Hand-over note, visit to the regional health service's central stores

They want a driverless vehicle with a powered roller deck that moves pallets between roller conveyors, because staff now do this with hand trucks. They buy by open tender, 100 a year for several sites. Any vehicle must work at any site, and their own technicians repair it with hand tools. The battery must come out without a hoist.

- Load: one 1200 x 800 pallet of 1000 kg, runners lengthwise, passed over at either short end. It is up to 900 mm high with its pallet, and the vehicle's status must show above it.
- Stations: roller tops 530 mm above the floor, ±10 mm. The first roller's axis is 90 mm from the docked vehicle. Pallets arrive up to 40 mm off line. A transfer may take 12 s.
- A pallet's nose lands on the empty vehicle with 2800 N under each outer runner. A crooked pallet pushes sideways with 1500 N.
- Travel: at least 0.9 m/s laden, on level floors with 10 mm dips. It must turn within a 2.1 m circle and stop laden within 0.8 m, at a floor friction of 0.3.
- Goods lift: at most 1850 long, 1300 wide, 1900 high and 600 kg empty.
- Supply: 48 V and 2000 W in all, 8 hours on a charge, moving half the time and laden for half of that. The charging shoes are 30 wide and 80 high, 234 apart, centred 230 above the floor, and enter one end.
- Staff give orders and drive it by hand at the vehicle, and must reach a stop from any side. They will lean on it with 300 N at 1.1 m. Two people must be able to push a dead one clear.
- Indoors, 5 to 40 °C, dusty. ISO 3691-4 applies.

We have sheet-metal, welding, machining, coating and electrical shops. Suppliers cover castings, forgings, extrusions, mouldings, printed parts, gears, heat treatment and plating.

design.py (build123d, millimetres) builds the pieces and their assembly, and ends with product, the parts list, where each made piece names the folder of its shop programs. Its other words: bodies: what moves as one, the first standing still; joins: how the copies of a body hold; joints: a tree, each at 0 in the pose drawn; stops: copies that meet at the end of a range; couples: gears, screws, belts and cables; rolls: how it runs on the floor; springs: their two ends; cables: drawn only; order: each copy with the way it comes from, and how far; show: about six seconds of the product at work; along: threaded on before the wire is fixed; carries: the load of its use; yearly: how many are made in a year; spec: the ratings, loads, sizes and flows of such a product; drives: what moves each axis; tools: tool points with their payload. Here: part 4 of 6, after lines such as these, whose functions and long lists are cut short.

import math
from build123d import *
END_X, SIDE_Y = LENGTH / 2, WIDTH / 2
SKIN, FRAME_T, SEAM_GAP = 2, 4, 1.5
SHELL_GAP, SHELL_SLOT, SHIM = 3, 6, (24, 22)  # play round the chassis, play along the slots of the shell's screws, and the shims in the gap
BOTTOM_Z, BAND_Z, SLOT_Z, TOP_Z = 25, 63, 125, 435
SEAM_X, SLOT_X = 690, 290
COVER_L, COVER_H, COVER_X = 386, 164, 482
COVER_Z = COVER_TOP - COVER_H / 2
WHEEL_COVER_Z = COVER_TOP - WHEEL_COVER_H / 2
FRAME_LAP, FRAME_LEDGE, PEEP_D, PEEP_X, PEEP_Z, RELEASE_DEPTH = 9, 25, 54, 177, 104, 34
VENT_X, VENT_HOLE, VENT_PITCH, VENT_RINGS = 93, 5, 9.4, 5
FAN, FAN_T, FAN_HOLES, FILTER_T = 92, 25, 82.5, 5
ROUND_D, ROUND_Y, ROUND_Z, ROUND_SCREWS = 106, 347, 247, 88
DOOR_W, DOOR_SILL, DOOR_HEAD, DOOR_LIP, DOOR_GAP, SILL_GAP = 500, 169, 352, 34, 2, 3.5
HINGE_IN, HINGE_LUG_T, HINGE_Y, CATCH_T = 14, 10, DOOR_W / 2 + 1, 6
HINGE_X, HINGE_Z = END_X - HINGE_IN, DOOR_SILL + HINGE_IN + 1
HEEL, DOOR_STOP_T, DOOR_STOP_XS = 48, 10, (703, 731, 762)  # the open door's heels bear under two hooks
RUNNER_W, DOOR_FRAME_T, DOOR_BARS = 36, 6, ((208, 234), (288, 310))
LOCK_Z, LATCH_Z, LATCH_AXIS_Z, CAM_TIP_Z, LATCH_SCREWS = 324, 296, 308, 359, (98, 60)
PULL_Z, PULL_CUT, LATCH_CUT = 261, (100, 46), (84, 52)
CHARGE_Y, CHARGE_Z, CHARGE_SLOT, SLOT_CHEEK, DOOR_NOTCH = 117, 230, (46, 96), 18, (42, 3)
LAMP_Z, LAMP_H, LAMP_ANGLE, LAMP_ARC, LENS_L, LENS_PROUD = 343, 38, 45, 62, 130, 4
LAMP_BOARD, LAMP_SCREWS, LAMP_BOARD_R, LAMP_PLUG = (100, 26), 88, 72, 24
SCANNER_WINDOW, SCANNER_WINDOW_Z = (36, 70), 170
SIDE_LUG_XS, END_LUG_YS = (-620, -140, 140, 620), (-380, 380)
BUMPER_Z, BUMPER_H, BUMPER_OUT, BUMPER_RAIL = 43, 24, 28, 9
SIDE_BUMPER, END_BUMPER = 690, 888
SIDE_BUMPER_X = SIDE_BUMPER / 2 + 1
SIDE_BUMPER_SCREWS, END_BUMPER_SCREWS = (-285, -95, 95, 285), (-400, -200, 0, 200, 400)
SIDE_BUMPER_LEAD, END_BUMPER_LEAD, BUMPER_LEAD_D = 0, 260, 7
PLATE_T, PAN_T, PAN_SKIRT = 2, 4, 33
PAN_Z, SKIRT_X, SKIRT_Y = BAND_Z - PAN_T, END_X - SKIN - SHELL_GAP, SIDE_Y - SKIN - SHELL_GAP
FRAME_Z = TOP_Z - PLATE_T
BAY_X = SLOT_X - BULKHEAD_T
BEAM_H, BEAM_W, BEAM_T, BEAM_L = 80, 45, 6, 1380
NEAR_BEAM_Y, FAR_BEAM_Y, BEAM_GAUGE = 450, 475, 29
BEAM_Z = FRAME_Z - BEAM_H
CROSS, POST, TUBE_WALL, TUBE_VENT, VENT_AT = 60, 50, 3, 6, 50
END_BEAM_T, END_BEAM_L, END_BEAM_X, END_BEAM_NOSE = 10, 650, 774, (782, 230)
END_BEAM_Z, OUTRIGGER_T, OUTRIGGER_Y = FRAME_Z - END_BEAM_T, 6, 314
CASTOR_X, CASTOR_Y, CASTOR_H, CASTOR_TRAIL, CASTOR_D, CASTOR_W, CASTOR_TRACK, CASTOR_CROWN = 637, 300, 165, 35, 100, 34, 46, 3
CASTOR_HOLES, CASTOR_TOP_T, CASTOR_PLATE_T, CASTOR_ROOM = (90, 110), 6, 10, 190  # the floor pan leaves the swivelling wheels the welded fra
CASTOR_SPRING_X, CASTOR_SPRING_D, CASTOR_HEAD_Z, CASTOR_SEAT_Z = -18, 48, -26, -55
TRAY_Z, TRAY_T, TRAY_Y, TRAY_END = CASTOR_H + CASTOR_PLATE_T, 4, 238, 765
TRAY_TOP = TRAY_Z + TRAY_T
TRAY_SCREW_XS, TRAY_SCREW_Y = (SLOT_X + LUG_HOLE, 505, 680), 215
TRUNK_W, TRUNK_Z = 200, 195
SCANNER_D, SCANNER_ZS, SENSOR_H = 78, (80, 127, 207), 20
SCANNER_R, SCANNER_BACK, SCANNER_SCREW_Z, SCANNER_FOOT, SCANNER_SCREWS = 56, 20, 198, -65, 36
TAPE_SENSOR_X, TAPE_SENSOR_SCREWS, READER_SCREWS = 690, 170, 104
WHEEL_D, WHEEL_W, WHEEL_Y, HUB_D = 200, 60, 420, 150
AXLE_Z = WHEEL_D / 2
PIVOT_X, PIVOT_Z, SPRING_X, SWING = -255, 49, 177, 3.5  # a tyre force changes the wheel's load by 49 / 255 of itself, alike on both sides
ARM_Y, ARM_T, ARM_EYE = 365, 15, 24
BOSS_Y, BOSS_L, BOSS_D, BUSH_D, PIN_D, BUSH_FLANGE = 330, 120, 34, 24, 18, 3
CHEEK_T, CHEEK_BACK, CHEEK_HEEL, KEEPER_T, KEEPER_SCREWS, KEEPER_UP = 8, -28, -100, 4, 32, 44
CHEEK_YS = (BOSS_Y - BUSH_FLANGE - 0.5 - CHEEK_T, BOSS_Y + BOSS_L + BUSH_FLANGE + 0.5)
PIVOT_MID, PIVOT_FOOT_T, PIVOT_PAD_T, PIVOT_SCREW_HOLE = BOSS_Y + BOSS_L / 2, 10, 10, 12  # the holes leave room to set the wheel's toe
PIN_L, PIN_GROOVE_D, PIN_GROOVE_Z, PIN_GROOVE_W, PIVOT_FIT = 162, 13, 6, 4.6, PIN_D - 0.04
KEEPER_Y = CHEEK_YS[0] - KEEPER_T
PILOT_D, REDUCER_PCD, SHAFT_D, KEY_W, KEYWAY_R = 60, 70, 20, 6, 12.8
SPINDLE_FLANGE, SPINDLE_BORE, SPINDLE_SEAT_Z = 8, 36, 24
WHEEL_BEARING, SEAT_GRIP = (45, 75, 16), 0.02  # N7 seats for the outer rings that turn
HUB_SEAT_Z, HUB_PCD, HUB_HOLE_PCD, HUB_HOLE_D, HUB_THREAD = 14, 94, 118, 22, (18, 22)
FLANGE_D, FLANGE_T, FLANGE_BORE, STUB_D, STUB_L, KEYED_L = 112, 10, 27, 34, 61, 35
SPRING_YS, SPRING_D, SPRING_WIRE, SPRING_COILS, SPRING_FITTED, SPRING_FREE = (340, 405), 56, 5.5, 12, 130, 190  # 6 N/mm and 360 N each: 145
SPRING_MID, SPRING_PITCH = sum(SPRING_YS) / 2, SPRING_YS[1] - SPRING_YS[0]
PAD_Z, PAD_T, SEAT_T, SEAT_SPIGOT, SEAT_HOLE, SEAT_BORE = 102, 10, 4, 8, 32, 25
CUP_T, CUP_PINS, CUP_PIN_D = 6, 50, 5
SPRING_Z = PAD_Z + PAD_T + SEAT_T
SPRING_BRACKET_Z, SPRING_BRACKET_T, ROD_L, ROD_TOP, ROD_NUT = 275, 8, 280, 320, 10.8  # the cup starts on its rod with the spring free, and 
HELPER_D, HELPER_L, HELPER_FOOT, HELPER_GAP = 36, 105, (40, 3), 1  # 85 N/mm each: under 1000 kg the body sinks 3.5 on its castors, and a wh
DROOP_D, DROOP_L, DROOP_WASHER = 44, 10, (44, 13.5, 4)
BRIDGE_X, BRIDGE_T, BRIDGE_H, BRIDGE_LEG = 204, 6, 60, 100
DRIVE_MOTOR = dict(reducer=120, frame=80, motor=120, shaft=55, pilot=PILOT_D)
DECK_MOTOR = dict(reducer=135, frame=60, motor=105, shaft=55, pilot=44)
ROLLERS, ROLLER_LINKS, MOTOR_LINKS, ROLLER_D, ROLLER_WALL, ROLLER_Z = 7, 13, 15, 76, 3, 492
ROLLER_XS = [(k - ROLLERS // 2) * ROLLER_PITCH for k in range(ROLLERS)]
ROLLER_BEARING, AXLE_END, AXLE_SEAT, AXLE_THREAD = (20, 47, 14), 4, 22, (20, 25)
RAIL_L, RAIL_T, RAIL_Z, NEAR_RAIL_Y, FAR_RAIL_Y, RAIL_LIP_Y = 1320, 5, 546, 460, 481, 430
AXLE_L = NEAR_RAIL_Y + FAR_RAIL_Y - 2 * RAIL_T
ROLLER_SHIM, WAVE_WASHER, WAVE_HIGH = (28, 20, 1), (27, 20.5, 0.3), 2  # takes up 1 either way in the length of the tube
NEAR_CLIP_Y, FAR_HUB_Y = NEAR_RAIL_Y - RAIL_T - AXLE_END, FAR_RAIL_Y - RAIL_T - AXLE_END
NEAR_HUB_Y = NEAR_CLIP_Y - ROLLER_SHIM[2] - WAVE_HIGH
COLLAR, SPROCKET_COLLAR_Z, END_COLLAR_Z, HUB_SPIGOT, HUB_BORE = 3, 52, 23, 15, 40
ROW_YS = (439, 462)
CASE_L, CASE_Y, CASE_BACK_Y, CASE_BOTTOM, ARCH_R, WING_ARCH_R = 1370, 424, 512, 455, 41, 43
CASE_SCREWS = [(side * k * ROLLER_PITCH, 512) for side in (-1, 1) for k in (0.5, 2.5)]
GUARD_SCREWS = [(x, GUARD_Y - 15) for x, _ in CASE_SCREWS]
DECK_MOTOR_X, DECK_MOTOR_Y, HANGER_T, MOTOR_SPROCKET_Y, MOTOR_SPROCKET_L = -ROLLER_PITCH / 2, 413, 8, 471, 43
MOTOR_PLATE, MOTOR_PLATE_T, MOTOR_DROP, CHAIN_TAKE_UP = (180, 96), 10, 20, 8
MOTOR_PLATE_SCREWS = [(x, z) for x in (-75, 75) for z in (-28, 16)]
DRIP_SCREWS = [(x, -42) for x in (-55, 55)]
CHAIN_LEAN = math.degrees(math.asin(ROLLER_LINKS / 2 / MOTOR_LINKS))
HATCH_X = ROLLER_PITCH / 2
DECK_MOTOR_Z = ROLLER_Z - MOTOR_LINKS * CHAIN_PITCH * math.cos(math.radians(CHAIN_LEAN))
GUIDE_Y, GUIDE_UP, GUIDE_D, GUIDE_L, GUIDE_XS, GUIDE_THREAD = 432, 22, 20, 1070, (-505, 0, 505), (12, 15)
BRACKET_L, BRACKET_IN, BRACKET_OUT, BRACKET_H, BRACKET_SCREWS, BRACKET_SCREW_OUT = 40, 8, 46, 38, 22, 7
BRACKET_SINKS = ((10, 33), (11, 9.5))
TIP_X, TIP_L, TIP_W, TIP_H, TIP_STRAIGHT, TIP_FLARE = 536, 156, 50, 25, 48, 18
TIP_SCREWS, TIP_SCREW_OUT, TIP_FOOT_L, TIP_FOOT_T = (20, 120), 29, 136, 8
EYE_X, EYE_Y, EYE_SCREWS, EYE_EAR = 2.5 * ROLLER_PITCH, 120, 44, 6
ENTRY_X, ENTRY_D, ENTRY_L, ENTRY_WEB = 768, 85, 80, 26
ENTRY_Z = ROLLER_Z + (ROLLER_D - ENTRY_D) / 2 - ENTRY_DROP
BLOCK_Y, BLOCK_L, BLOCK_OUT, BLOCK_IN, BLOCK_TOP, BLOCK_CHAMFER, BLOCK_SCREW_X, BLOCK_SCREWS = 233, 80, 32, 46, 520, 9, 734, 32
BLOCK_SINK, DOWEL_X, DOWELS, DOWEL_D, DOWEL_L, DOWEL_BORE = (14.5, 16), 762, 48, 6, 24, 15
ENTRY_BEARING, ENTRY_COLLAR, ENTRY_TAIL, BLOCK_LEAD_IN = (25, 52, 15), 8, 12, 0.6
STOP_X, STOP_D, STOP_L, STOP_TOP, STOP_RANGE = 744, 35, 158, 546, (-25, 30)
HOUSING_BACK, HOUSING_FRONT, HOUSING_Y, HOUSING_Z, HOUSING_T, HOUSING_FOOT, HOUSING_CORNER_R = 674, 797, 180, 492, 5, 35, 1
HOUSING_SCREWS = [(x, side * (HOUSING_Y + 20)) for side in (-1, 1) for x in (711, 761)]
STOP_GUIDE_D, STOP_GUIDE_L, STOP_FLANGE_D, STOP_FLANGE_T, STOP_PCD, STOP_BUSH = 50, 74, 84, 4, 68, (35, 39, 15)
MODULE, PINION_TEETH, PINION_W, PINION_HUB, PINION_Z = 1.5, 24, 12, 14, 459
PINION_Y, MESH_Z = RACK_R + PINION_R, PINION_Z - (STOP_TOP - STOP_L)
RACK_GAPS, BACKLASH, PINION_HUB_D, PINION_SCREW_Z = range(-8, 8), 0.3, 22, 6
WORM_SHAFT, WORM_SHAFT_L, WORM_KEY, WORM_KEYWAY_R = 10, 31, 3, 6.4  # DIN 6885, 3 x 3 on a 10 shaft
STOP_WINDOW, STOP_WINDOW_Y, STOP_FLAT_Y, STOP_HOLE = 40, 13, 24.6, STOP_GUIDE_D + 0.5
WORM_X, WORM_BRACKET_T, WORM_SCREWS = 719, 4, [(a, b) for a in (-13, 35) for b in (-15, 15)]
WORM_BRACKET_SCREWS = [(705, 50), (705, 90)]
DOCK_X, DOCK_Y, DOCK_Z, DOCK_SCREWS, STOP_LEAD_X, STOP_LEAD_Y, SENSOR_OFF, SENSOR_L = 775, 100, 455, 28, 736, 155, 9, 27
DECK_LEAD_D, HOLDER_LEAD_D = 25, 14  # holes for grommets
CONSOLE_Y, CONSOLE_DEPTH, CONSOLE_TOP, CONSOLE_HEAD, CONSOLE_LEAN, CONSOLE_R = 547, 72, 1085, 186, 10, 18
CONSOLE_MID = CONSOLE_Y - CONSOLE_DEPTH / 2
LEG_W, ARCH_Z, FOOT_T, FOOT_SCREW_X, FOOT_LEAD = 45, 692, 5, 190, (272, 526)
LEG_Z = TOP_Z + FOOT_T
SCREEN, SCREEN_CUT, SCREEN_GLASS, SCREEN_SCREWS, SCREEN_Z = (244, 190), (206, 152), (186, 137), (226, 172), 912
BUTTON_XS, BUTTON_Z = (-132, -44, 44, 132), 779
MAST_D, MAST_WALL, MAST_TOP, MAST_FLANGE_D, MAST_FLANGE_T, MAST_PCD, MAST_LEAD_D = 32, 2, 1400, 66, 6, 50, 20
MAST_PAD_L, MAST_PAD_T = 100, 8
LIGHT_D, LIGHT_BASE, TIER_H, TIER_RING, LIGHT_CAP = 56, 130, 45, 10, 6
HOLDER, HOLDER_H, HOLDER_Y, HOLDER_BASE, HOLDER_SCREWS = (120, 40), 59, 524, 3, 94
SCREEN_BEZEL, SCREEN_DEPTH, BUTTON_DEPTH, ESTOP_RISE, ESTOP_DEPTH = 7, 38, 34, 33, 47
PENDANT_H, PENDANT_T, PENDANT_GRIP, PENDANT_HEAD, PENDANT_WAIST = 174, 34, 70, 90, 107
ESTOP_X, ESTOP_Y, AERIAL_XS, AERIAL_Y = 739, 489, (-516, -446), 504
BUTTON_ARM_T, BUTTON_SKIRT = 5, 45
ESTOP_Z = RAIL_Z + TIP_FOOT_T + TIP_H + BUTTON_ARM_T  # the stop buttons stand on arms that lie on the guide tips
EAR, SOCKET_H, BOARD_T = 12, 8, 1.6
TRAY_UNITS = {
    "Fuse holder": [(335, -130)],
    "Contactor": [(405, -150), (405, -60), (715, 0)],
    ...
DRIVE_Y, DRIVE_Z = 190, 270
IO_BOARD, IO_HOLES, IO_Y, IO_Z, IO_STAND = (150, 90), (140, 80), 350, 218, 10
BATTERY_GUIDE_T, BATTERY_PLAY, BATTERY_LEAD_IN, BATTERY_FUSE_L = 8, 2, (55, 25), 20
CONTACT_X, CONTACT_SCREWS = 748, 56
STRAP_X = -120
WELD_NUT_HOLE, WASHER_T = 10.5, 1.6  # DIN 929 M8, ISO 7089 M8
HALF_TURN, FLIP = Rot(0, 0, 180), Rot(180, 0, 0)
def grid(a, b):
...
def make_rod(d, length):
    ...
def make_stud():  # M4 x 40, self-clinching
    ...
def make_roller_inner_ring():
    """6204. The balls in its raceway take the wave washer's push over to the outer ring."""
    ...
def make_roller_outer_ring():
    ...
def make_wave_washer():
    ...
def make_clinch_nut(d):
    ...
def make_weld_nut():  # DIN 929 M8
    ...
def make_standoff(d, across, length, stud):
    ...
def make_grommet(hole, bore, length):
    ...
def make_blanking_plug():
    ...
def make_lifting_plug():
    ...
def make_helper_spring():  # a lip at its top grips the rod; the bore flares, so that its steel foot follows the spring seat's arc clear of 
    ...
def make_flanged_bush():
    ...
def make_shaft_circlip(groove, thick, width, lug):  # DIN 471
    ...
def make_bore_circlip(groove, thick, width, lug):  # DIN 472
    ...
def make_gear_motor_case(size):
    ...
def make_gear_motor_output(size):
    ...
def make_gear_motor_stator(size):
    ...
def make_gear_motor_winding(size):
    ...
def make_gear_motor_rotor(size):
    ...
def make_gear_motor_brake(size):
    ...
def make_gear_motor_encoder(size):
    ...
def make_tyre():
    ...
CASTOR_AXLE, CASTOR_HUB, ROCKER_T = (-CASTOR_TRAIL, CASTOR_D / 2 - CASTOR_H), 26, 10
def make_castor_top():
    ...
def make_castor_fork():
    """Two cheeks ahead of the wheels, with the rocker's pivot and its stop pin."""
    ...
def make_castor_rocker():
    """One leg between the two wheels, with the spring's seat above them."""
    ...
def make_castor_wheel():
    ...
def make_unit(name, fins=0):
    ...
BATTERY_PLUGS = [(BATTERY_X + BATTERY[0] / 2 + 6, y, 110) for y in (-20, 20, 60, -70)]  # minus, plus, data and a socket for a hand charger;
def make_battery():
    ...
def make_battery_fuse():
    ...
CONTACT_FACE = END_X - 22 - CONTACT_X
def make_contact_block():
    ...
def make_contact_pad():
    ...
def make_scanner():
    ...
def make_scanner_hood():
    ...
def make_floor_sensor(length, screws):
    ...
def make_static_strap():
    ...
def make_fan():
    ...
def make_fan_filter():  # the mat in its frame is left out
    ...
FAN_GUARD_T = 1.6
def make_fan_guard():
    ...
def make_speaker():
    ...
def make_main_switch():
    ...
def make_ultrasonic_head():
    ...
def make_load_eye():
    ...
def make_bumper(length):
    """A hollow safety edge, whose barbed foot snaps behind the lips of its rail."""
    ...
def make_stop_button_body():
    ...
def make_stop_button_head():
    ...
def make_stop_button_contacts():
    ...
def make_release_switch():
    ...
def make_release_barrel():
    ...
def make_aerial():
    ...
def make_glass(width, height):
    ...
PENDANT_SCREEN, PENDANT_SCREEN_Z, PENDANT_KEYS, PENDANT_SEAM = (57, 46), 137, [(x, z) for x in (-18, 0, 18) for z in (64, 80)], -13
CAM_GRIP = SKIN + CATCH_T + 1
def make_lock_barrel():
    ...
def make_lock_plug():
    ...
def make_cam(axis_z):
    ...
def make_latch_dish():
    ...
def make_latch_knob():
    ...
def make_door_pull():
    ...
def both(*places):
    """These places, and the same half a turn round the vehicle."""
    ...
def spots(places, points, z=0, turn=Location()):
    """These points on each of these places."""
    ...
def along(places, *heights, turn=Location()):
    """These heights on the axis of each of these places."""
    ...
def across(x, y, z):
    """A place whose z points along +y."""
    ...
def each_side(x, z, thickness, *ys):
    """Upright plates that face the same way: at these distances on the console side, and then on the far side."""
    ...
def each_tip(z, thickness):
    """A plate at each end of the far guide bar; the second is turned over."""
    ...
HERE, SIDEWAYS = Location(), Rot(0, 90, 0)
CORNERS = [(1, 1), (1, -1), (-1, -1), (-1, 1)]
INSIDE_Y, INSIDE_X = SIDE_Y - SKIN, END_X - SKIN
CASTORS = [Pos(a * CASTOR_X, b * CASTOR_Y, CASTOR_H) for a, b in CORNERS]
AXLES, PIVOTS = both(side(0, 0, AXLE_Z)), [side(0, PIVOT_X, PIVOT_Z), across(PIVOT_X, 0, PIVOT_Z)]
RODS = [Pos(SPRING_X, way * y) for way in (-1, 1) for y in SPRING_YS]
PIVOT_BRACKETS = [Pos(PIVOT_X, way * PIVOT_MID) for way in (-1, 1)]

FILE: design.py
SPRING_PAIRS = [Pos(SPRING_X, way * SPRING_MID) for way in (-1, 1)]
SPINDLE_Y, HUB_Y = ARM_Y + ARM_T, WHEEL_Y - WHEEL_W / 2
BEARING_Y, CLIP_Y = HUB_Y + HUB_SEAT_Z, HUB_Y + HUB_SEAT_Z + 2 * WHEEL_BEARING[2]
DRIVE_MOTORS = along(AXLES, ARM_Y)
DRIVE_CASES = along(DRIVE_MOTORS, 0, turn=Rot(0, 0, -90))  # their plugs face their servo drives
DECK_MOTORS = [on((DECK_MOTOR_X, DECK_MOTOR_Y, DECK_MOTOR_Z), (0, 1, 0), (-1, 0, 0))]
MOTOR_MOUNT = side(-DECK_MOTOR_Y - MOTOR_PLATE_T, DECK_MOTOR_X, DECK_MOTOR_Z)
DRIP_TRAY = Pos(DECK_MOTOR_X, DECK_MOTOR_Y + MOTOR_PLATE_T, DECK_MOTOR_Z)
MOTOR_SPROCKETS = along(DECK_MOTORS, MOTOR_SPROCKET_Y - DECK_MOTOR_Y, turn=FLIP)

NEAR_HUBS = [across(x, -NEAR_HUB_Y, ROLLER_Z) for x in ROLLER_XS]
FAR_HUBS = [side(-FAR_HUB_Y, x, ROLLER_Z) for x in ROLLER_XS]
HUBS = [hub for hubs in zip(NEAR_HUBS, FAR_HUBS) for hub in hubs]
NEAR_CLIPS = [across(x, -NEAR_CLIP_Y, ROLLER_Z) for x in ROLLER_XS]
CLIPS = [clip for clips in zip(NEAR_CLIPS, FAR_HUBS) for clip in clips]
CHAINS = [(0, 1), (1, 0), (3, 1), (4, 0), (5, 1)]  # the first roller and the row of each loop
STANDOFF_L = FAR_RAIL_Y - RAIL_T - CASE_Y - SKIN
BRACKETS = both(*[Pos(x, GUIDE_Y, RAIL_Z) for x in GUIDE_XS])
BLOCKS = both(*[side(way * (BLOCK_Y + BLOCK_L / 2), ENTRY_X, ENTRY_Z) for way in (1, -1)])
ENTRIES = both(side(BLOCK_Y, ENTRY_X, ENTRY_Z), across(ENTRY_X, BLOCK_Y, ENTRY_Z))
STOPS = both(Pos(STOP_X, 0, HOUSING_Z))
WORMS = both(end(WORM_X, PINION_Y, PINION_Z))
PINIONS = along(WORMS, STOP_X - WORM_X - PINION_HUB - PINION_W / 2)
STOP_SENSORS = both(*[side(STOP_D / 2 + 0.5, STOP_X, PINION_Z + z) for z in (-SENSOR_OFF, SENSOR_OFF)])
COVERS = both(*[side(INSIDE_Y, x, COVER_Z) for x in (-COVER_X, COVER_X)])
WHEEL_COVERS = both(side(INSIDE_Y, 0, WHEEL_COVER_Z))
RELEASE, SPARE_HOLE = spots(WHEEL_COVERS, [(PEEP_X, PEEP_Z - WHEEL_COVER_Z)])
ROUNDS = both(*[end(INSIDE_X, y, ROUND_Z) for y in (-ROUND_Y, ROUND_Y)])
CHARGE_DOOR, BATTERY_DOOR = both(end(END_X))
LOCK, LATCH = BATTERY_DOOR * Pos(0, LOCK_Z), CHARGE_DOOR * Pos(0, LATCH_AXIS_Z)
HINGES = both(side(HINGE_Y, HINGE_X, HINGE_Z), across(HINGE_X, HINGE_Y, HINGE_Z))
LAMPS = both(*[corner(LAMP_ANGLE, LAMP_Z, hand) for hand in (-1, 1)])
LAMP_BOARDS = [lamp * end(LAMP_BOARD_R - BOARD_T) for lamp in LAMPS]
SIDE_RAILS = both(*[side(SIDE_Y, way * SIDE_BUMPER_X, BUMPER_Z) for way in (-1, 1)])
END_RAILS = both(end(END_X, 0, BUMPER_Z))
ESTOPS = [Pos(a * ESTOP_X, b * ESTOP_Y, ESTOP_Z) for a, b in CORNERS]
AERIALS = [Pos(x, -AERIAL_Y, TOP_Z) for x in AERIAL_XS]
EYES = both(Pos(EYE_X, EYE_Y, FRAME_Z))
IO_BOARDS = both(end(SLOT_X + IO_STAND, IO_Y, IO_Z))
BAY = both(*[on((BAY_X, y, DRIVE_Z), (-1, 0, 0), (0, -1, 0)) for y in (-DRIVE_Y, DRIVE_Y)])
CONTACTS = [Pos(CONTACT_X, y, TRAY_TOP) for y in (-CHARGE_Y, CHARGE_Y)]
FACE, MAST = side(CONSOLE_Y), Pos(0, -CONSOLE_MID, CONSOLE_TOP)
CONSOLE_BACK_Y, LIGHT_Z = CONSOLE_Y - CONSOLE_DEPTH, MAST_TOP - CONSOLE_TOP + LIGHT_BASE
PENDANT = side(HOLDER_Y + PENDANT_T / 2 - 4, 0, TOP_Z + HOLDER_BASE)
TIP_Z = RAIL_Z + TIP_FOOT_T
BATTERY_PLACE = HALF_TURN * Pos(0, 0, TRAY_TOP)
TRAY_SCREWS = [(x, way * TRAY_SCREW_Y) for x in TRAY_SCREW_XS for way in (-1, 1)]
BUMPER_SCREWS = spots(SIDE_RAILS, [(x, 0) for x in SIDE_BUMPER_SCREWS]) + spots(END_RAILS, [(x, 0) for x in END_BUMPER_SCREWS])
ELECTRICS = {
    **{name: spots([HERE], places, TRAY_TOP) for name, places in TRAY_UNITS.items()},
    "Servo drive": [BAY[0], BAY[2], BAY[1]],
    "Brake resistor": [BAY[3]],
    "Junction box": both(on((SLOT_X, -IO_Y, IO_Z), (1, 0, 0), (0, 0, -1))),
}
MOTOR_PARTS = ("case", "output", "stator", "winding", "rotor", "brake", "encoder")

AT = {
    # chassis
    "Floor pan": [HERE],
    "Slot wall": both(Pos(0, 0, BAND_Z)),
    "Bulkhead": both(end(BAY_X)),
    "Castor plate": both(Pos(0, 0, CASTOR_H), Pos(0, 0, TRAY_Z) * FLIP),
    "Post": along(CASTORS, CASTOR_PLATE_T),
    "Cross tube": [on((x, -NEAR_BEAM_Y, FRAME_Z - CROSS / 2), (0, 1, 0), (0, 0, -1)) for x in (CASTOR_X, -CASTOR_X)],
    "Long beam": [on((0, y, BEAM_Z + BEAM_H / 2), (way, 0, 0), (0, 0, 1)) for way, y in ((1, -NEAR_BEAM_Y), (-1, FAR_BEAM_Y))],
    "Outrigger": both(*each_side(0, 0, OUTRIGGER_T, OUTRIGGER_Y)[::-1]),
    "Door stop": both(*each_side(0, 0, DOOR_STOP_T, (DOOR_W - SKIN - DOOR_STOP_T) / 2)[::-1]),
    "End beam": both(Pos(0, 0, END_BEAM_Z)),
    "Lifting block": [Pos(x, y, FRAME_Z) * (HERE if y > 0 else HALF_TURN) for x, y in LIFT_POINTS],
    "Beam nut": spots([HERE], RAIL_FEET + CONSOLE_FEET, FRAME_Z - BEAM_T, FLIP),
    "Stop grommet": both(Pos(STOP_LEAD_X, STOP_LEAD_Y, END_BEAM_Z)),
    "Tray lug": both(*[across(SLOT_X, y, TRAY_Z) for y in (-TRAY_SCREW_Y, TRAY_SCREW_Y)]),
    "Cable tray": [Pos(0, 0, TRUNK_Z)],
    "Board hood": along(IO_BOARDS, -IO_STAND),
    "Pivot pad": along(PIVOT_BRACKETS, BAND_Z),
    "Spring bracket": along(SPRING_PAIRS, SPRING_BRACKET_Z),
    "Spring bridge": [end(BRIDGE_X)],
    "Motor hanger": [Pos(DECK_MOTOR_X, DECK_MOTOR_Y - HANGER_T, DECK_MOTOR_Z)],
    "Top plate": [Pos(0, 0, FRAME_Z)],
    "Top plate nut": spots([HERE], HOLDER_FEET + GUARD_SCREWS + HATCH_NUTS, FRAME_Z, FLIP),
    "Hatch lid": spots([HERE], pair(2 * HATCH_X), TOP_Z),
    "Hatch screw": spots([HERE], HATCH_NUTS, TOP_Z + PLATE_T),
    "Console grommet": [Pos(FOOT_LEAD[0], -FOOT_LEAD[1], FRAME_Z)],
    "Holder grommet": [Pos(0, -HOLDER_Y, FRAME_Z), *spots([HERE], grid(2 * ESTOP_X, 2 * ESTOP_Y), FRAME_Z)],  # and one for each stop button's lead
    "Top plate screw": spots([HERE], SHELL_LUGS, TOP_Z),
    "Lifting plug": spots([HERE], LIFT_POINTS, TOP_Z),
    # castors
    "Castor top": CASTORS,
    "Castor fork": CASTORS,
    "Castor rocker": CASTORS,
    "Castor spring": spots(CASTORS, [(CASTOR_SPRING_X, 0)], CASTOR_SEAT_Z),
    "Castor wheel": [castor * side(y, *CASTOR_AXLE) for castor in CASTORS for y, _ in pair(CASTOR_TRACK)],
    "Castor screw": spots(CASTORS, grid(*CASTOR_HOLES), -CASTOR_TOP_T, FLIP),
    # drive units
    "Pivot foot": along(PIVOT_BRACKETS, PAN_Z - PIVOT_FOOT_T),
    "Pivot cheek": each_side(PIVOT_X, PIVOT_Z, CHEEK_T, *CHEEK_YS),
    "Pivot screw": spots([HERE], PIVOT_FEET, PAN_Z - PIVOT_FOOT_T, FLIP),
    "Swing arm": each_side(0, AXLE_Z, ARM_T, ARM_Y),
    "Pivot boss": along(PIVOTS, BOSS_Y),
    "Spring pad": along(SPRING_PAIRS, PAD_Z),
    "Pivot bush": [pivot * place for pivot in PIVOTS for place in (Pos(0, 0, BOSS_Y) * FLIP, Pos(0, 0, BOSS_Y + BOSS_L))],
    "Pivot pin": along(PIVOTS, KEEPER_Y - PIN_GROOVE_Z - (PIN_GROOVE_W - KEEPER_T) / 2),
    "Keeper plate": each_side(PIVOT_X, PIVOT_Z, KEEPER_T, KEEPER_Y),
    "Keeper screw": spots([Pos(0, 0, KEEPER_UP) * pivot for pivot in PIVOTS], pair(KEEPER_SCREWS), KEEPER_Y, FLIP),
    **{f"Wheel motor {part}": DRIVE_CASES if part == "case" else DRIVE_MOTORS for part in MOTOR_PARTS},
    "Spindle": along(AXLES, SPINDLE_Y),
    "Spindle screw": spots(AXLES, ring(REDUCER_PCD, 4, 45), SPINDLE_Y + SPINDLE_FLANGE),
    "Wheel bearing inner": along(AXLES, BEARING_Y, BEARING_Y + WHEEL_BEARING[2]),
    "Wheel bearing outer": along(AXLES, BEARING_Y, BEARING_Y + WHEEL_BEARING[2]),
    "Spindle circlip": along(AXLES, CLIP_Y),
    "Hub circlip": along(AXLES, CLIP_Y),
    "Wheel hub": along(AXLES, HUB_Y),
    "Tyre": along(AXLES, HUB_Y),
    "Drive flange": along(AXLES, HUB_Y + WHEEL_W),
    "Flange screw": spots(AXLES, ring(HUB_PCD, 6), HUB_Y + WHEEL_W + FLANGE_T),
    "Spring rod": along(RODS, ROD_TOP),
    "Rod nut": along(RODS, SPRING_BRACKET_Z - ROD_NUT) + along(RODS, SPRING_BRACKET_Z + SPRING_BRACKET_T),
    "Cup nut": along(RODS, SPRING_Z + SPRING_FITTED + CUP_T),
    "Spring cup": along(RODS, SPRING_Z + SPRING_FITTED),
    "Helper spring": along(RODS, SPRING_Z + SEAT_SPIGOT + HELPER_GAP),
    "Spring": along(RODS, SPRING_Z),
    "Spring seat": along(RODS, PAD_Z + PAD_T),
    "Droop stop": along(RODS, droop_height() - DROOP_L),
    "Droop washer": along(RODS, droop_height() - DROOP_L, turn=FLIP),
    "Droop nut": along(RODS, droop_height() - DROOP_L - DROOP_WASHER[2], turn=FLIP),
    # electrics
    "Control tray": [Pos(0, 0, TRAY_Z)],
    "Battery tray": [HALF_TURN * Pos(0, 0, TRAY_Z)],
    "Tray screw": spots([HERE], TRAY_SCREWS, TRAY_TOP),
    "Battery guide": [BATTERY_PLACE, BATTERY_PLACE * Pos(0, 0, BATTERY_GUIDE_T) * FLIP],
    "Battery guide screw": spots([BATTERY_PLACE], TRAY_SCREWS, BATTERY_GUIDE_T),
    **ELECTRICS,
    "Unit screw": [screw for name in TRAY_UNITS for screw in spots(ELECTRICS[name], ears(name), 3)],
    "Bulkhead screw": [screw for name in ("Servo drive", "Brake resistor", "Junction box") for screw in spots(ELECTRICS[name], ears(name), 3)],
    "Contact block": CONTACTS,
    "Contact pad": [contact * end(CONTACT_FACE, 0, CHARGE_Z - TRAY_TOP) for contact in CONTACTS],
    "Contact screw": spots(CONTACTS, [(0, y) for y, _ in pair(CONTACT_SCREWS)], 6),
    "Battery": [BATTERY_PLACE],
    "Battery fuse": [BATTERY_PLACE * end(*BATTERY_PLUGS[1])],
    "Battery screw": spots([HALF_TURN], BATTERY_FEET, TRAY_TOP + 4),
    "Battery nut": spots([HALF_TURN], BATTERY_FEET, TRAY_Z, FLIP),
    "IO board": IO_BOARDS,
    "Board standoff": spots(IO_BOARDS, IO_FIXINGS, -IO_STAND),
    "Board screw": spots(IO_BOARDS, IO_FIXINGS, BOARD_T),
    "Scanner bracket": both(corner(45, TRAY_Z)),
    "Scanner": both(corner(45)),
    "Scanner hood": both(corner(45) * Pos(SCANNER_R, 0, SCANNER_ZS[0])),
    "Scanner display": both(corner(45) * end(SCANNER_R + SCANNER_D / 2 - 4, 0, SCANNER_WINDOW_Z + 4)),
    "Scanner screw": spots(both(corner(45) * end(SCANNER_BACK - TRAY_T, 0, SCANNER_SCREW_Z)), pair(SCANNER_SCREWS), turn=FLIP),
    "Scanner foot screw": spots(both(HERE), SCANNER_FEET, TRAY_TOP),
    "Tape sensor": both(Pos(TAPE_SENSOR_X, 0, PAN_Z)),
    "Tag reader": [Pos(0, 0, PAN_Z) * Rot(0, 0, 90)],
    "Floor sensor screw": spots([HERE], pair(READER_SCREWS) + grid(2 * TAPE_SENSOR_X, TAPE_SENSOR_SCREWS), PAN_Z - SENSOR_H, FLIP),
    "Static strap": [Pos(STRAP_X, 0, PAN_Z)],
    "Strap screw": [Pos(STRAP_X, 0, PAN_Z - 3) * FLIP],
    "Lead grommet": both(*[side(SKIRT_Y - PAN_T, x, BUMPER_Z) for x in SIDE_BAND_LEADS], end(SKIRT_X - PAN_T, END_BUMPER_LEAD, BUMPER_Z)) + spots(both(HERE), PAN_LEADS, BAND_Z, FLIP),
    "Stop button arm": [both(*each_tip(TIP_Z + TIP_H, BUTTON_ARM_T))[k] for k in (0, 3, 2, 1)],  # in the order of the buttons
    "Stop button skirt": along(ESTOPS, -BUTTON_ARM_T - BUTTON_SKIRT),
    "Stop button body": ESTOPS,
    "Stop button head": ESTOPS,
    "Stop button nut": along(ESTOPS, -BUTTON_ARM_T, turn=FLIP),
    "Stop button contacts": along(ESTOPS, -14),
    "Aerial": AERIALS,
    "Aerial nut": along(AERIALS, -PLATE_T, turn=FLIP),
    "Load eye": EYES,
    "Eye screw": spots(EYES, [(0, y) for y, _ in pair(EYE_SCREWS)], PLATE_T),
    # shell
    "Side skin": both(side(INSIDE_Y)),
    "End skin": both(HERE),
    "End band": both(HERE),
    "Cover frame": along(COVERS, -FRAME_T),
    "Wheel frame": along(WHEEL_COVERS, -FRAME_T),
    "Round frame": along(ROUNDS, -FRAME_T),
    "Side lug": both(*[on((x, -INSIDE_Y, FRAME_Z), (-1, 0, 0), (0, 1, 0)) for x in SIDE_LUG_XS]),
    "End lug": both(*[on((INSIDE_X, y, FRAME_Z), (0, -1, 0), (-1, 0, 0)) for y in END_LUG_YS]),
    "Hinge lug": both(*[side(y, HINGE_X, HINGE_Z) for y in (HINGE_Y, -HINGE_Y - HINGE_LUG_T)]),
    "Door catch": both(end(INSIDE_X - CATCH_T, 0, CAM_TIP_Z)),
    "Corner lens": LAMPS,
    "Lamp board": LAMP_BOARDS,
    "Lamp screw": spots(LAMP_BOARDS, pair(LAMP_SCREWS), turn=FLIP),
    "Fan cover": COVERS[:1],
    "Speaker cover": COVERS[1:2],
    "Vent cover": COVERS[2:],
    "Wheel cover": WHEEL_COVERS,
    "Round cover": ROUNDS,
    "Cover screw": spots(COVERS, COVER_SCREWS, SKIN) + spots(WHEEL_COVERS, WHEEL_COVER_SCREWS, SKIN) + spots(ROUNDS, pair(ROUND_SCREWS), SKIN),
    "Fan stud": spots(COVERS[:1], FAN_STUDS, SKIN, FLIP),
    "Fan filter": spots(COVERS[:1], pair(2 * VENT_X), turn=FLIP),
    "Fan": spots(COVERS[:1], pair(2 * VENT_X), -FILTER_T, FLIP),
    "Fan guard": spots(COVERS[:1], pair(2 * VENT_X), -FILTER_T - FAN_T, FLIP),
    "Fan nut": spots(COVERS[:1], FAN_STUDS, -FILTER_T - FAN_T - FAN_GUARD_T, FLIP),
    "Speaker": spots(COVERS[1:2], [(VENT_X, 0)], turn=FLIP),
    "Speaker screw": spots(COVERS[1:2], SPEAKER_SCREWS, SKIN),
    "Speaker nut": spots(COVERS[1:2], SPEAKER_SCREWS, -2, FLIP),
    "Main switch": spots(COVERS[1:2], [(-VENT_X, 0)]),
    "Switch screw": spots(COVERS[1:2], SWITCH_SCREWS, SKIN),
    "Release switch": [RELEASE],
    "Release barrel": along([RELEASE], 2),
    "Release nut": along([RELEASE], -FRAME_T, turn=FLIP),
    "Blanking plug": [SPARE_HOLE],
    "Ultrasonic head": along(ROUNDS, SKIN),
    "Ultrasonic nut": along(ROUNDS, 0, turn=FLIP),
    "Charge door": [CHARGE_DOOR],
    "Battery door": [BATTERY_DOOR],
    "Slot cheek": spots([CHARGE_DOOR], [(y + a - SKIN / 2, CHARGE_Z) for y in (-CHARGE_Y, CHARGE_Y) for a, _ in pair(CHARGE_SLOT[0] + SKIN)], -SKIN, SIDEWAYS),
    "Door frame": along([BATTERY_DOOR], -SKIN - DOOR_FRAME_T),
    "Door pivot": along(HINGES, 0, turn=FLIP),
    "Latch dish": [CHARGE_DOOR * Pos(0, LATCH_Z)],
    "Latch screw": spots([CHARGE_DOOR * Pos(0, LATCH_Z)], grid(*LATCH_SCREWS), 2.5),
    "Latch nut": spots([CHARGE_DOOR * Pos(0, LATCH_Z)], grid(*LATCH_SCREWS), -SKIN, FLIP),
    "Latch knob": [LATCH],
    "Latch cam": along([LATCH], -CAM_GRIP - 2),
    "Lock barrel": [LOCK],
    "Lock plug": [LOCK],
    "Lock nut": along([LOCK], -SKIN, turn=FLIP),
    "Lock cam": along([LOCK], -CAM_GRIP - 2),
    "Door pull": [BATTERY_DOOR * Pos(0, PULL_Z)],
    "Side bumper rail": SIDE_RAILS,
    "End bumper rail": END_RAILS,
    "Band shim": along(BUMPER_SCREWS, -SKIN - SHELL_GAP),
    "Bumper screw": along(BUMPER_SCREWS, 2),
    "Side bumper": SIDE_RAILS,
    "End bumper": END_RAILS,
    # roller deck
    "Near rail": [HALF_TURN],
    "Far rail": [HERE],
    "Rail screw": spots([HERE], RAIL_FEET, TOP_Z + RAIL_T),
    "Roller tube": along(NEAR_HUBS, COLLAR),
    "Roller hub": NEAR_HUBS,
    "Sprocket hub": FAR_HUBS[1:-1],
    "End hub": [FAR_HUBS[0], FAR_HUBS[-1]],
    "Roller axle": along(NEAR_CLIPS, AXLE_L / 2 - AXLE_END),
    "Roller bearing inner": HUBS,
    "Roller bearing outer": HUBS,
    "Wave washer": along(NEAR_CLIPS, ROLLER_SHIM[2]),
    "Roller shim": NEAR_CLIPS,
    "Roller circlip": along(CLIPS, 0, turn=FLIP),
    "Axle screw": along(NEAR_CLIPS + FAR_HUBS, -AXLE_END - RAIL_T, turn=FLIP),
    **{f"Deck motor {part}": DECK_MOTORS for part in MOTOR_PARTS},
    "Motor plate": [MOTOR_MOUNT],
    "Motor plate washer": spots([MOTOR_MOUNT], MOTOR_PLATE_SCREWS, turn=FLIP),
    "Motor plate screw": spots([MOTOR_MOUNT], MOTOR_PLATE_SCREWS, -WASHER_T, FLIP),
    "Drip tray": [DRIP_TRAY],
    "Drip tray screw": spots([MOTOR_MOUNT], DRIP_SCREWS, -SKIN, FLIP),
    "Deck motor screw": spots(DECK_MOTORS, ring(REDUCER_PCD, 4, 45), MOTOR_PLATE_T),
    "Motor sprocket": MOTOR_SPROCKETS,
    "Sprocket set screw": [place * Pos(KEYWAY_R - 0.3 + 10, 0, MOTOR_SPROCKET_Y - sum(ROW_YS) / 2) * SIDEWAYS for place in MOTOR_SPROCKETS],
    "Roller chain": [side(-ROW_YS[row], ROLLER_XS[k], ROLLER_Z) for k, row in CHAINS],
    "Motor chain": [side(-y, DECK_MOTOR_X, DECK_MOTOR_Z) * Rot(0, 0, 90 + way * CHAIN_LEAN) for y, way in zip(ROW_YS[::-1], (1, -1))],
    "Case standoff": spots([side(RAIL_T - FAR_RAIL_Y)], CASE_SCREWS),
    "Chain slider": spots([side(RAIL_T - FAR_RAIL_Y)], CASE_SCREWS),
    "Chain guard": [HERE],
    "Guard screw": spots([HERE], GUARD_SCREWS, TOP_Z + SKIN),
    "Chain case": [HERE],
    "Case screw": spots([side(-CASE_Y)], CASE_SCREWS),
    "Guide bracket": BRACKETS,
    "Bracket screw": spots(both(HERE), BRACKET_FEET, RAIL_Z + BRACKET_H - BRACKET_SINKS[0][1]),
    "Guide bar": both(on((0, GUIDE_Y, RAIL_Z + GUIDE_UP), (1, 0, 0), (0, 1, 0))),
    "Guide screw": [bracket * across(0, BRACKET_OUT - BRACKET_SINKS[1][1], GUIDE_UP) for bracket in BRACKETS],
    "Tip foot": [HALF_TURN * place for place in each_tip(RAIL_Z, TIP_FOOT_T)],
    "Tip spacer": each_tip(RAIL_Z, TIP_FOOT_T),
    "Guide tip": both(*each_tip(TIP_Z, TIP_H)),
    "Tip screw": spots([HALF_TURN], TIP_FEET, ESTOP_Z),
    "Far tip screw": spots([HERE], TIP_FEET, ESTOP_Z),
    # entry rollers and load stops
    "Entry block": BLOCKS,
    "Entry spacer": along(ENTRIES, ENTRY_BEARING[2]),
    "Entry bearing inner": along(ENTRIES, 0, BLOCK_L - ENTRY_BEARING[2]),
    "Entry bearing outer": along(ENTRIES, 0, BLOCK_L - ENTRY_BEARING[2]),
    "Spacer set screw": [block * Rot(0, -90, 0) * Pos(0, 0, (ENTRY_BEARING[1] - 0.1) / 2 + 16) for block in BLOCKS],
    "Entry shaft": ENTRIES,
    "Entry circlip": along(ENTRIES, 0, turn=FLIP),
    "Entry roller": along(ENTRIES, BLOCK_L + ENTRY_COLLAR),
    "Block dowel": spots(both(HERE), BLOCK_DOWELS, END_BEAM_Z),
    "Block screw": spots(both(HERE), BLOCK_FEET, BLOCK_TOP - BLOCK_SINK[1]),
    "Stop housing": STOPS,
    "Housing screw": spots(both(HERE), HOUSING_SCREWS, TOP_Z + HOUSING_T),
    "Stop guide": STOPS,
    "Stop bush": along(STOPS, -STOP_GUIDE_L, STOP_FLANGE_T - STOP_BUSH[2]),
    "Stop guide screw": spots(STOPS, ring(STOP_PCD, 3), STOP_FLANGE_T),
    "Stop pin": both(Pos(STOP_X, 0, STOP_TOP - STOP_L)),
    "Travel screw": both(side(STOP_FLAT_Y, STOP_X, PINION_Z)),
    "Stop sensor": STOP_SENSORS,
    "Stop sensor nut": along(STOP_SENSORS, STOP_FLAT_Y - STOP_D / 2 - 0.5),
    "Worm bracket": both(Pos(WORM_X, PINION_Y, PINION_Z)),
    "Worm bracket screw": spots(both(HERE), WORM_BRACKET_SCREWS, HOUSING_Z),
    "Stop motor case": WORMS,
    "Stop motor output": WORMS,
    "Stop motor screw": spots(WORMS, WORM_SCREWS, WORM_BRACKET_T),
    "Stop pinion": PINIONS,
    "Pinion set screw": [pinion * Pos(WORM_KEYWAY_R - 0.2 + 6, 0, PINION_SCREW_Z) * SIDEWAYS for pinion in PINIONS],
    "Dock sensor": both(Pos(DOCK_X, DOCK_Y, HOUSING_Z - HOUSING_T)),
    "Dock screw": spots(both(Pos(DOCK_X, DOCK_Y)), [(0, y) for y, _ in pair(DOCK_SCREWS)], HOUSING_Z),
    # console
    "Console front": along([FACE], -SKIN),
    "Console back": [side(CONSOLE_BACK_Y)],
    "Outer band": [side(CONSOLE_MID)],
    "Inner band": [side(CONSOLE_MID)],
    "Face frame": along([FACE], -SKIN - FRAME_T),
    "Console foot": [Pos(0, 0, TOP_Z), Pos(0, 0, LEG_Z) * Rot(0, 180, 0)],
    "Console lug": [side(NEAR_RAIL_Y), side(CONSOLE_BACK_Y) * Rot(0, 180, 0)],
    "Foot screw": spots([HERE], CONSOLE_FEET, LEG_Z),

    "Lug screw": spots([side(CONSOLE_BACK_Y)], [(way * x, z) for way in (1, -1) for x, z in CONSOLE_LUG_SCREWS]),
    "Face plate": along([FACE], -SKIN),
    "Face screw": spots([FACE], FACE_SCREWS),
    "Screen": spots([FACE], [(0, SCREEN_Z)]),
    "Screen glass": spots([FACE], [(0, SCREEN_Z)], SCREEN_BEZEL - 4),
    "Screen screw": spots([FACE * Pos(0, SCREEN_Z)], grid(*SCREEN_SCREWS), -SKIN, FLIP),
    "Push button": spots([FACE], [(x, BUTTON_Z) for x in BUTTON_XS]),
    "Push button nut": spots([FACE], [(x, BUTTON_Z) for x in BUTTON_XS], -SKIN, FLIP),
    "Mast pad": along([MAST], -SKIN - MAST_PAD_T),
    "Mast grommet": along([MAST], -SKIN - MAST_PAD_T),
    "Mast flange": along([MAST], 0, MAST_TOP - CONSOLE_TOP - MAST_FLANGE_T),
    "Mast tube": along([MAST], MAST_FLANGE_T),
    "Mast screw": spots([MAST], ring(MAST_PCD, 4, 45), MAST_FLANGE_T),
    "Light screw": spots([MAST], ring(MAST_PCD, 4, 45), MAST_TOP - CONSOLE_TOP - MAST_FLANGE_T, FLIP),
    "Light base": along([MAST], MAST_TOP - CONSOLE_TOP),
    **{f"{colour} light": along([MAST], LIGHT_Z + k * (TIER_H + TIER_RING)) for k, colour in enumerate(("Green", "Amber", "Red"))},
    "Light ring": along([MAST], LIGHT_Z + TIER_H, LIGHT_Z + 2 * TIER_H + TIER_RING),
    "Light cap": along([MAST], LIGHT_Z + 3 * TIER_H + 2 * TIER_RING),
    "Holder base": [Pos(0, -HOLDER_Y, TOP_Z)],
    "Holder tube": [Pos(0, -HOLDER_Y, TOP_Z + HOLDER_BASE)],
    "Holder screw": spots([HERE], HOLDER_FEET, TOP_Z + HOLDER_BASE),
    "Pendant": [PENDANT],
    "Pendant grip": [PENDANT],
    "Pendant screen": spots([PENDANT], [(0, PENDANT_SCREEN_Z)], 2),
}


def placed(name, piece):
    return [place * piece for place in AT[name]]


if __name__ == "__main__":
    assembly = Compound(children=[
        *placed("Floor pan", make_floor_pan()),  # Floor pan
        *placed("Slot wall", make_slot_wall()),  # Slot wall
        *placed("Bulkhead", make_bulkhead()),  # Bulkhead
        *placed("Castor plate", make_castor_plate()),  # Castor plate
        *placed("Post", make_post()),  # Post
        *placed("Cross tube", make_cross_tube()),  # Cross tube
        *placed("Long beam", make_long_beam()),  # Long beam
        *placed("Outrigger", make_outrigger()),  # Outrigger
        *placed("Door stop", make_door_stop()),  # Door stop
        *placed("End beam", make_end_beam()),  # End beam
        *placed("Lifting block", make_lifting_block()),  # Lifting block
        *placed("Beam nut", make_weld_nut()),  # Beam nut
        *placed("Stop grommet", make_grommet(DECK_LEAD_D, 21, END_BEAM_T + PLATE_T)),  # Stop grommet
        *placed("Tray lug", make_lug()),  # Tray lug
        *placed("Cable tray", make_cable_tray()),  # Cable tray
        *placed("Board hood", make_board_hood()),  # Board hood
        *placed("Pivot pad", make_pivot_pad()),  # Pivot pad
        *placed("Spring bracket", make_spring_bracket()),  # Spring bracket
        *placed("Spring bridge", make_spring_bridge()),  # Spring bridge
        *placed("Motor hanger", make_motor_hanger()),  # Motor hanger
        *placed("Top plate", make_top_plate()),  # Top plate
        *placed("Top plate nut", make_clinch_nut(4)),  # Top plate nut
        *placed("Hatch lid", make_hatch_lid()),  # Hatch lid
        *placed("Hatch screw", make_button_screw(4, 8)),  # Hatch screw
        *placed("Console grommet", make_grommet(DECK_LEAD_D, 21, 8)),  # Console grommet
        *placed("Holder grommet", make_grommet(HOLDER_LEAD_D, 8, 4.5)),  # Holder grommet
        *placed("Top plate screw", make_button_screw(5, 8)),  # Top plate screw
        *placed("Lifting plug", make_lifting_plug()),  # Lifting plug
        *placed("Castor top", make_castor_top()),  # Castor top
        *placed("Castor fork", make_castor_fork()),  # Castor fork
        *placed("Castor rocker", make_castor_rocker()),  # Castor rocker
        *placed("Castor spring", make_sleeve(CASTOR_SPRING_D, 10, CASTOR_HEAD_Z - CASTOR_SEAT_Z)),  # Castor spring
        *placed("Castor wheel", make_castor_wheel()),  # Castor wheel
        *placed("Castor screw", make_cap_screw(10, 16)),  # Castor screw
        *placed("Pivot foot", make_pivot_foot()),  # Pivot foot
        *placed("Pivot cheek", make_pivot_cheek()),  # Pivot cheek
        *placed("Pivot screw", make_cap_screw(10, 25)),  # Pivot screw
        *placed("Swing arm", make_swing_arm()),  # Swing arm
        *placed("Pivot boss", make_pivot_boss()),  # Pivot boss
        *placed("Spring pad", make_spring_pad()),  # Spring pad
        *placed("Pivot bush", make_flanged_bush()),  # Pivot bush
        *placed("Pivot pin", make_pivot_pin()),  # Pivot pin
        *placed("Keeper plate", make_keeper_plate()),  # Keeper plate
        *placed("Keeper screw", make_cap_screw(6, 12)),  # Keeper screw
        *placed("Wheel motor case", make_gear_motor_case(DRIVE_MOTOR)),  # Wheel motor case
        *placed("Wheel motor output", make_gear_motor_output(DRIVE_MOTOR)),  # Wheel motor output
        *placed("Wheel motor stator", make_gear_motor_stator(DRIVE_MOTOR)),  # Wheel motor stator
        *placed("Wheel motor winding", make_gear_motor_winding(DRIVE_MOTOR)),  # Wheel motor winding
        *placed("Wheel motor rotor", make_gear_motor_rotor(DRIVE_MOTOR)),  # Wheel motor rotor
        *placed("Wheel motor brake", make_gear_motor_brake(DRIVE_MOTOR)),  # Wheel motor brake
        *placed("Wheel motor encoder", make_gear_motor_encoder(DRIVE_MOTOR)),  # Wheel motor encoder
        *placed("Spindle", make_spindle()),  # Spindle
        *placed("Spindle screw", make_cap_screw(6, 35)),  # Spindle screw
        *placed("Wheel bearing inner", make_sleeve(56, WHEEL_BEARING[0], WHEEL_BEARING[2])),  # Wheel bearing inner
        *placed("Wheel bearing outer", make_outer_ring(WHEEL_BEARING, 56.6)),  # Wheel bearing outer
        *placed("Spindle circlip", make_shaft_circlip(42.5, 1.75, 4.7, 6.7)),  # Spindle circlip
        *placed("Hub circlip", make_bore_circlip(78, 2.5, 6.6, 7.8)),  # Hub circlip
        *placed("Wheel hub", make_wheel_hub()),  # Wheel hub
        *placed("Tyre", make_tyre()),  # Tyre
        *placed("Drive flange", make_drive_flange()),  # Drive flange
        *placed("Flange screw", make_cap_screw(8, 20)),  # Flange screw
        *placed("Spring rod", make_rod(12, ROD_L)),  # Spring rod
        *placed("Rod nut", make_nut(12, 18, ROD_NUT)),  # Rod nut
        *placed("Cup nut", make_nut(12, 18, 6)),  # Cup nut
        *placed("Spring cup", make_spring_cup()),  # Spring cup
        *placed("Helper spring", make_helper_spring()),  # Helper spring
        *placed("Spring", make_spring()),  # Spring
        *placed("Spring seat", make_spring_seat()),  # Spring seat
        *placed("Droop stop", make_sleeve(DROOP_D, 11.6, DROOP_L)),  # Droop stop
        *placed("Droop washer", make_sleeve(*DROOP_WASHER)),  # Droop washer
        *placed("Droop nut", make_nut(12, 18, ROD_NUT, 3.6)),  # Droop nut
        *placed("Control tray", make_control_tray()),  # Control tray
        *placed("Battery tray", make_battery_tray()),  # Battery tray
        *placed("Tray screw", make_cap_screw(5, 10)),  # Tray screw
        *placed("Battery guide", make_battery_guide()),  # Battery guide
        *placed("Battery guide screw", make_cap_screw(5, 20)),  # Battery guide screw
        *placed("Fuse holder", make_unit("Fuse holder")),  # Fuse holder
        *placed("Contactor", make_unit("Contactor")),  # Contactor
        *placed("Precharge relay", make_unit("Precharge relay")),  # Precharge relay
        *placed("Distribution block", make_unit("Distribution block")),  # Distribution block
        *placed("Converter", make_unit("Converter", 5)),  # Converter
        *placed("Stop converter", make_unit("Stop converter", 1)),  # Stop converter
        *placed("Release battery", make_unit("Release battery")),  # Release battery
        *placed("Safety controller", make_unit("Safety controller")),  # Safety controller
        *placed("Computer", make_unit("Computer", 5)),  # Computer
        *placed("Radio", make_unit("Radio")),  # Radio
        *placed("Gyro", make_unit("Gyro")),  # Gyro
        *placed("Servo drive", make_unit("Servo drive", 5)),  # Servo drive
        *placed("Brake resistor", make_unit("Brake resistor", 2)),  # Brake resistor
        *placed("Junction box", make_unit("Junction box")),  # Junction box
        *placed("Unit screw", make_cap_screw(4, 8)),  # Unit screw
        *placed("Bulkhead screw", make_cap_screw(4, 8)),  # Bulkhead screw
        *placed("Contact block", make_contact_block()),  # Contact block
        *placed("Contact pad", make_contact_pad()),  # Contact pad
        *placed("Contact screw", make_cap_screw(4, 10)),  # Contact screw
        *placed("Battery", make_battery()),  # Battery
        *placed("Battery fuse", make_battery_fuse()),  # Battery fuse
        *placed("Battery screw", make_cap_screw(6, 12)),  # Battery screw
        *placed("Battery nut", make_clinch_nut(6)),  # Battery nut
        *placed("IO board", make_io_board()),  # IO board
        *placed("Board standoff", make_standoff(3, 5.5, IO_STAND, 6)),  # Board standoff
        *placed("Board screw", make_button_screw(3, 6)),  # Board screw
        *placed("Scanner bracket", make_scanner_bracket()),  # Scanner bracket
        *placed("Scanner", make_scanner()),  # Scanner
        *placed("Scanner hood", make_scanner_hood()),  # Scanner hood
        *placed("Scanner display", make_glass(20, 36)),  # Scanner display
        *placed("Scanner screw", make_cap_screw(5, 12)),  # Scanner screw
        *placed("Scanner foot screw", make_cap_screw(6, 12)),  # Scanner foot screw
        *placed("Tape sensor", make_floor_sensor(30, TAPE_SENSOR_SCREWS)),  # Tape sensor
        *placed("Tag reader", make_floor_sensor(80, READER_SCREWS)),  # Tag reader
        *placed("Floor sensor screw", make_cap_screw(4, 25)),  # Floor sensor screw
        *placed("Static strap", make_static_strap()),  # Static strap
        *placed("Strap screw", make_button_screw(4, 8)),  # Strap screw
        *placed("Lead grommet", make_grommet(BUMPER_LEAD_D, 4.4, PAN_T)),  # Lead grommet
        *placed("Stop button arm", make_stop_button_arm()),  # Stop button arm
        *placed("Stop button skirt", make_stop_button_skirt()),  # Stop button skirt
        *placed("Stop button body", make_stop_button_body()),  # Stop button body
        *placed("Stop button head", make_stop_button_head()),  # Stop button head
        *placed("Stop button nut", make_sleeve(29, 22, 6)),  # Stop button nut
        *placed("Stop button contacts", make_stop_button_contacts()),  # Stop button contacts
        *placed("Aerial", make_aerial()),  # Aerial
        *placed("Aerial nut", make_nut(6, 10, 3.2)),  # Aerial nut
        *placed("Load eye", make_load_eye()),  # Load eye
        *placed("Eye screw", make_button_screw(3, 6)),  # Eye screw
        *placed("Side skin", make_side_skin()),  # Side skin
        *placed("End skin", make_end_skin()),  # End skin
        *placed("End band", make_end_band()),  # End band
        *placed("Cover frame", make_cover_frame()),  # Cover frame
        *placed("Wheel frame", make_wheel_frame()),  # Wheel frame
        *placed("Round frame", make_round_frame()),  # Round frame
        *placed("Side lug", make_lug()),  # Side lug
        *placed("End lug", make_lug()),  # End lug
        *placed("Hinge lug", make_hinge_lug()),  # Hinge lug
        *placed("Door catch", make_door_catch()),  # Door catch
        *placed("Corner lens", make_corner_lens()),  # Corner lens
        *placed("Lamp board", make_lamp_board()),  # Lamp board
        *placed("Lamp screw", make_tapping_screw()),  # Lamp screw
        *placed("Fan cover", make_fan_cover()),  # Fan cover
        *placed("Speaker cover", make_speaker_cover()),  # Speaker cover
        *placed("Vent cover", make_vent_cover()),  # Vent cover
        *placed("Wheel cover", make_wheel_cover()),  # Wheel cover
        *placed("Round cover", make_round_cover()),  # Round cover
        *placed("Cover screw", make_button_screw(4, 6)),  # Cover screw
        *placed("Fan stud", make_stud()),  # Fan stud
        *placed("Fan filter", make_fan_filter()),  # Fan filter
        *placed("Fan", make_fan()),  # Fan
        *placed("Fan guard", make_fan_guard()),  # Fan guard
        *placed("Fan nut", make_nut(4, 7, 3.2, 1.8)),  # Fan nut
        *placed("Speaker", make_speaker()),  # Speaker
        *placed("Speaker screw", make_button_screw(4, 10)),  # Speaker screw
        *placed("Speaker nut", make_nut(4, 7, 3.2, 1.8)),  # Speaker nut
        *placed("Main switch", make_main_switch()),  # Main switch
        *placed("Switch screw", make_button_screw(4, 8)),  # Switch screw
        *placed("Release switch", make_release_switch()),  # Release switch
        *placed("Release barrel", make_release_barrel()),  # Release barrel
        *placed("Release nut", make_nut(22, 25, 3)),  # Release nut
        *placed("Blanking plug", make_blanking_plug()),  # Blanking plug
        *placed("Ultrasonic head", make_ultrasonic_head()),  # Ultrasonic head
        *placed("Ultrasonic nut", make_nut(30, 36, 5)),  # Ultrasonic nut
        *placed("Charge door", make_charge_door()),  # Charge door
        *placed("Battery door", make_battery_door()),  # Battery door
        *placed("Slot cheek", make_slot_cheek()),  # Slot cheek
        *placed("Door frame", make_door_frame()),  # Door frame
        *placed("Door pivot", make_shoulder_screw()),  # Door pivot
        *placed("Latch dish", make_latch_dish()),  # Latch dish
        *placed("Latch screw", make_button_screw(3, 10)),  # Latch screw
        *placed("Latch nut", make_nut(3, 5.5, 2.4, 1.6)),  # Latch nut
        *placed("Latch knob", make_latch_knob()),  # Latch knob
        *placed("Latch cam", make_cam(LATCH_AXIS_Z)),  # Latch cam
        *placed("Lock barrel", make_lock_barrel()),  # Lock barrel
        *placed("Lock plug", make_lock_plug()),  # Lock plug
        *placed("Lock nut", make_nut(19, 22, 3)),  # Lock nut
        *placed("Lock cam", make_cam(LOCK_Z)),  # Lock cam
        *placed("Door pull", make_door_pull()),  # Door pull
        *placed("Side bumper rail", make_side_bumper_rail()),  # Side bumper rail
        *placed("End bumper rail", make_end_bumper_rail()),  # End bumper rail
        *placed("Band shim", make_band_shim()),  # Band shim
        *placed("Bumper screw", make_button_screw(4, 12)),  # Bumper screw
        *placed("Side bumper", make_bumper(SIDE_BUMPER)),  # Side bumper
        *placed("End bumper", make_bumper(END_BUMPER)),  # End bumper
        *placed("Near rail", make_near_rail()),  # Near rail
        *placed("Far rail", make_far_rail()),  # Far rail
        *placed("Rail screw", make_button_screw(8, 20)),  # Rail screw
        *placed("Roller tube", make_roller_tube()),  # Roller tube
        *placed("Roller hub", make_roller_hub()),  # Roller hub
        *placed("Sprocket hub", make_sprocket_hub()),  # Sprocket hub
        *placed("End hub", make_end_hub()),  # End hub
        *placed("Roller axle", make_roller_axle()),  # Roller axle
        *placed("Roller bearing inner", make_roller_inner_ring()),  # Roller bearing inner
        *placed("Roller bearing outer", make_roller_outer_ring()),  # Roller bearing outer
        *placed("Wave washer", make_wave_washer()),  # Wave washer
        *placed("Roller shim", make_sleeve(*ROLLER_SHIM)),  # Roller shim
        *placed("Roller circlip", make_shaft_circlip(19, 1.2, 2.6, 4)),  # Roller circlip
        *placed("Axle screw", make_button_screw(10, 20)),  # Axle screw
        *placed("Deck motor case", make_gear_motor_case(DECK_MOTOR)),  # Deck motor case
        *placed("Deck motor output", make_gear_motor_output(DECK_MOTOR)),  # Deck motor output
        *placed("Deck motor stator", make_gear_motor_stator(DECK_MOTOR)),  # Deck motor stator
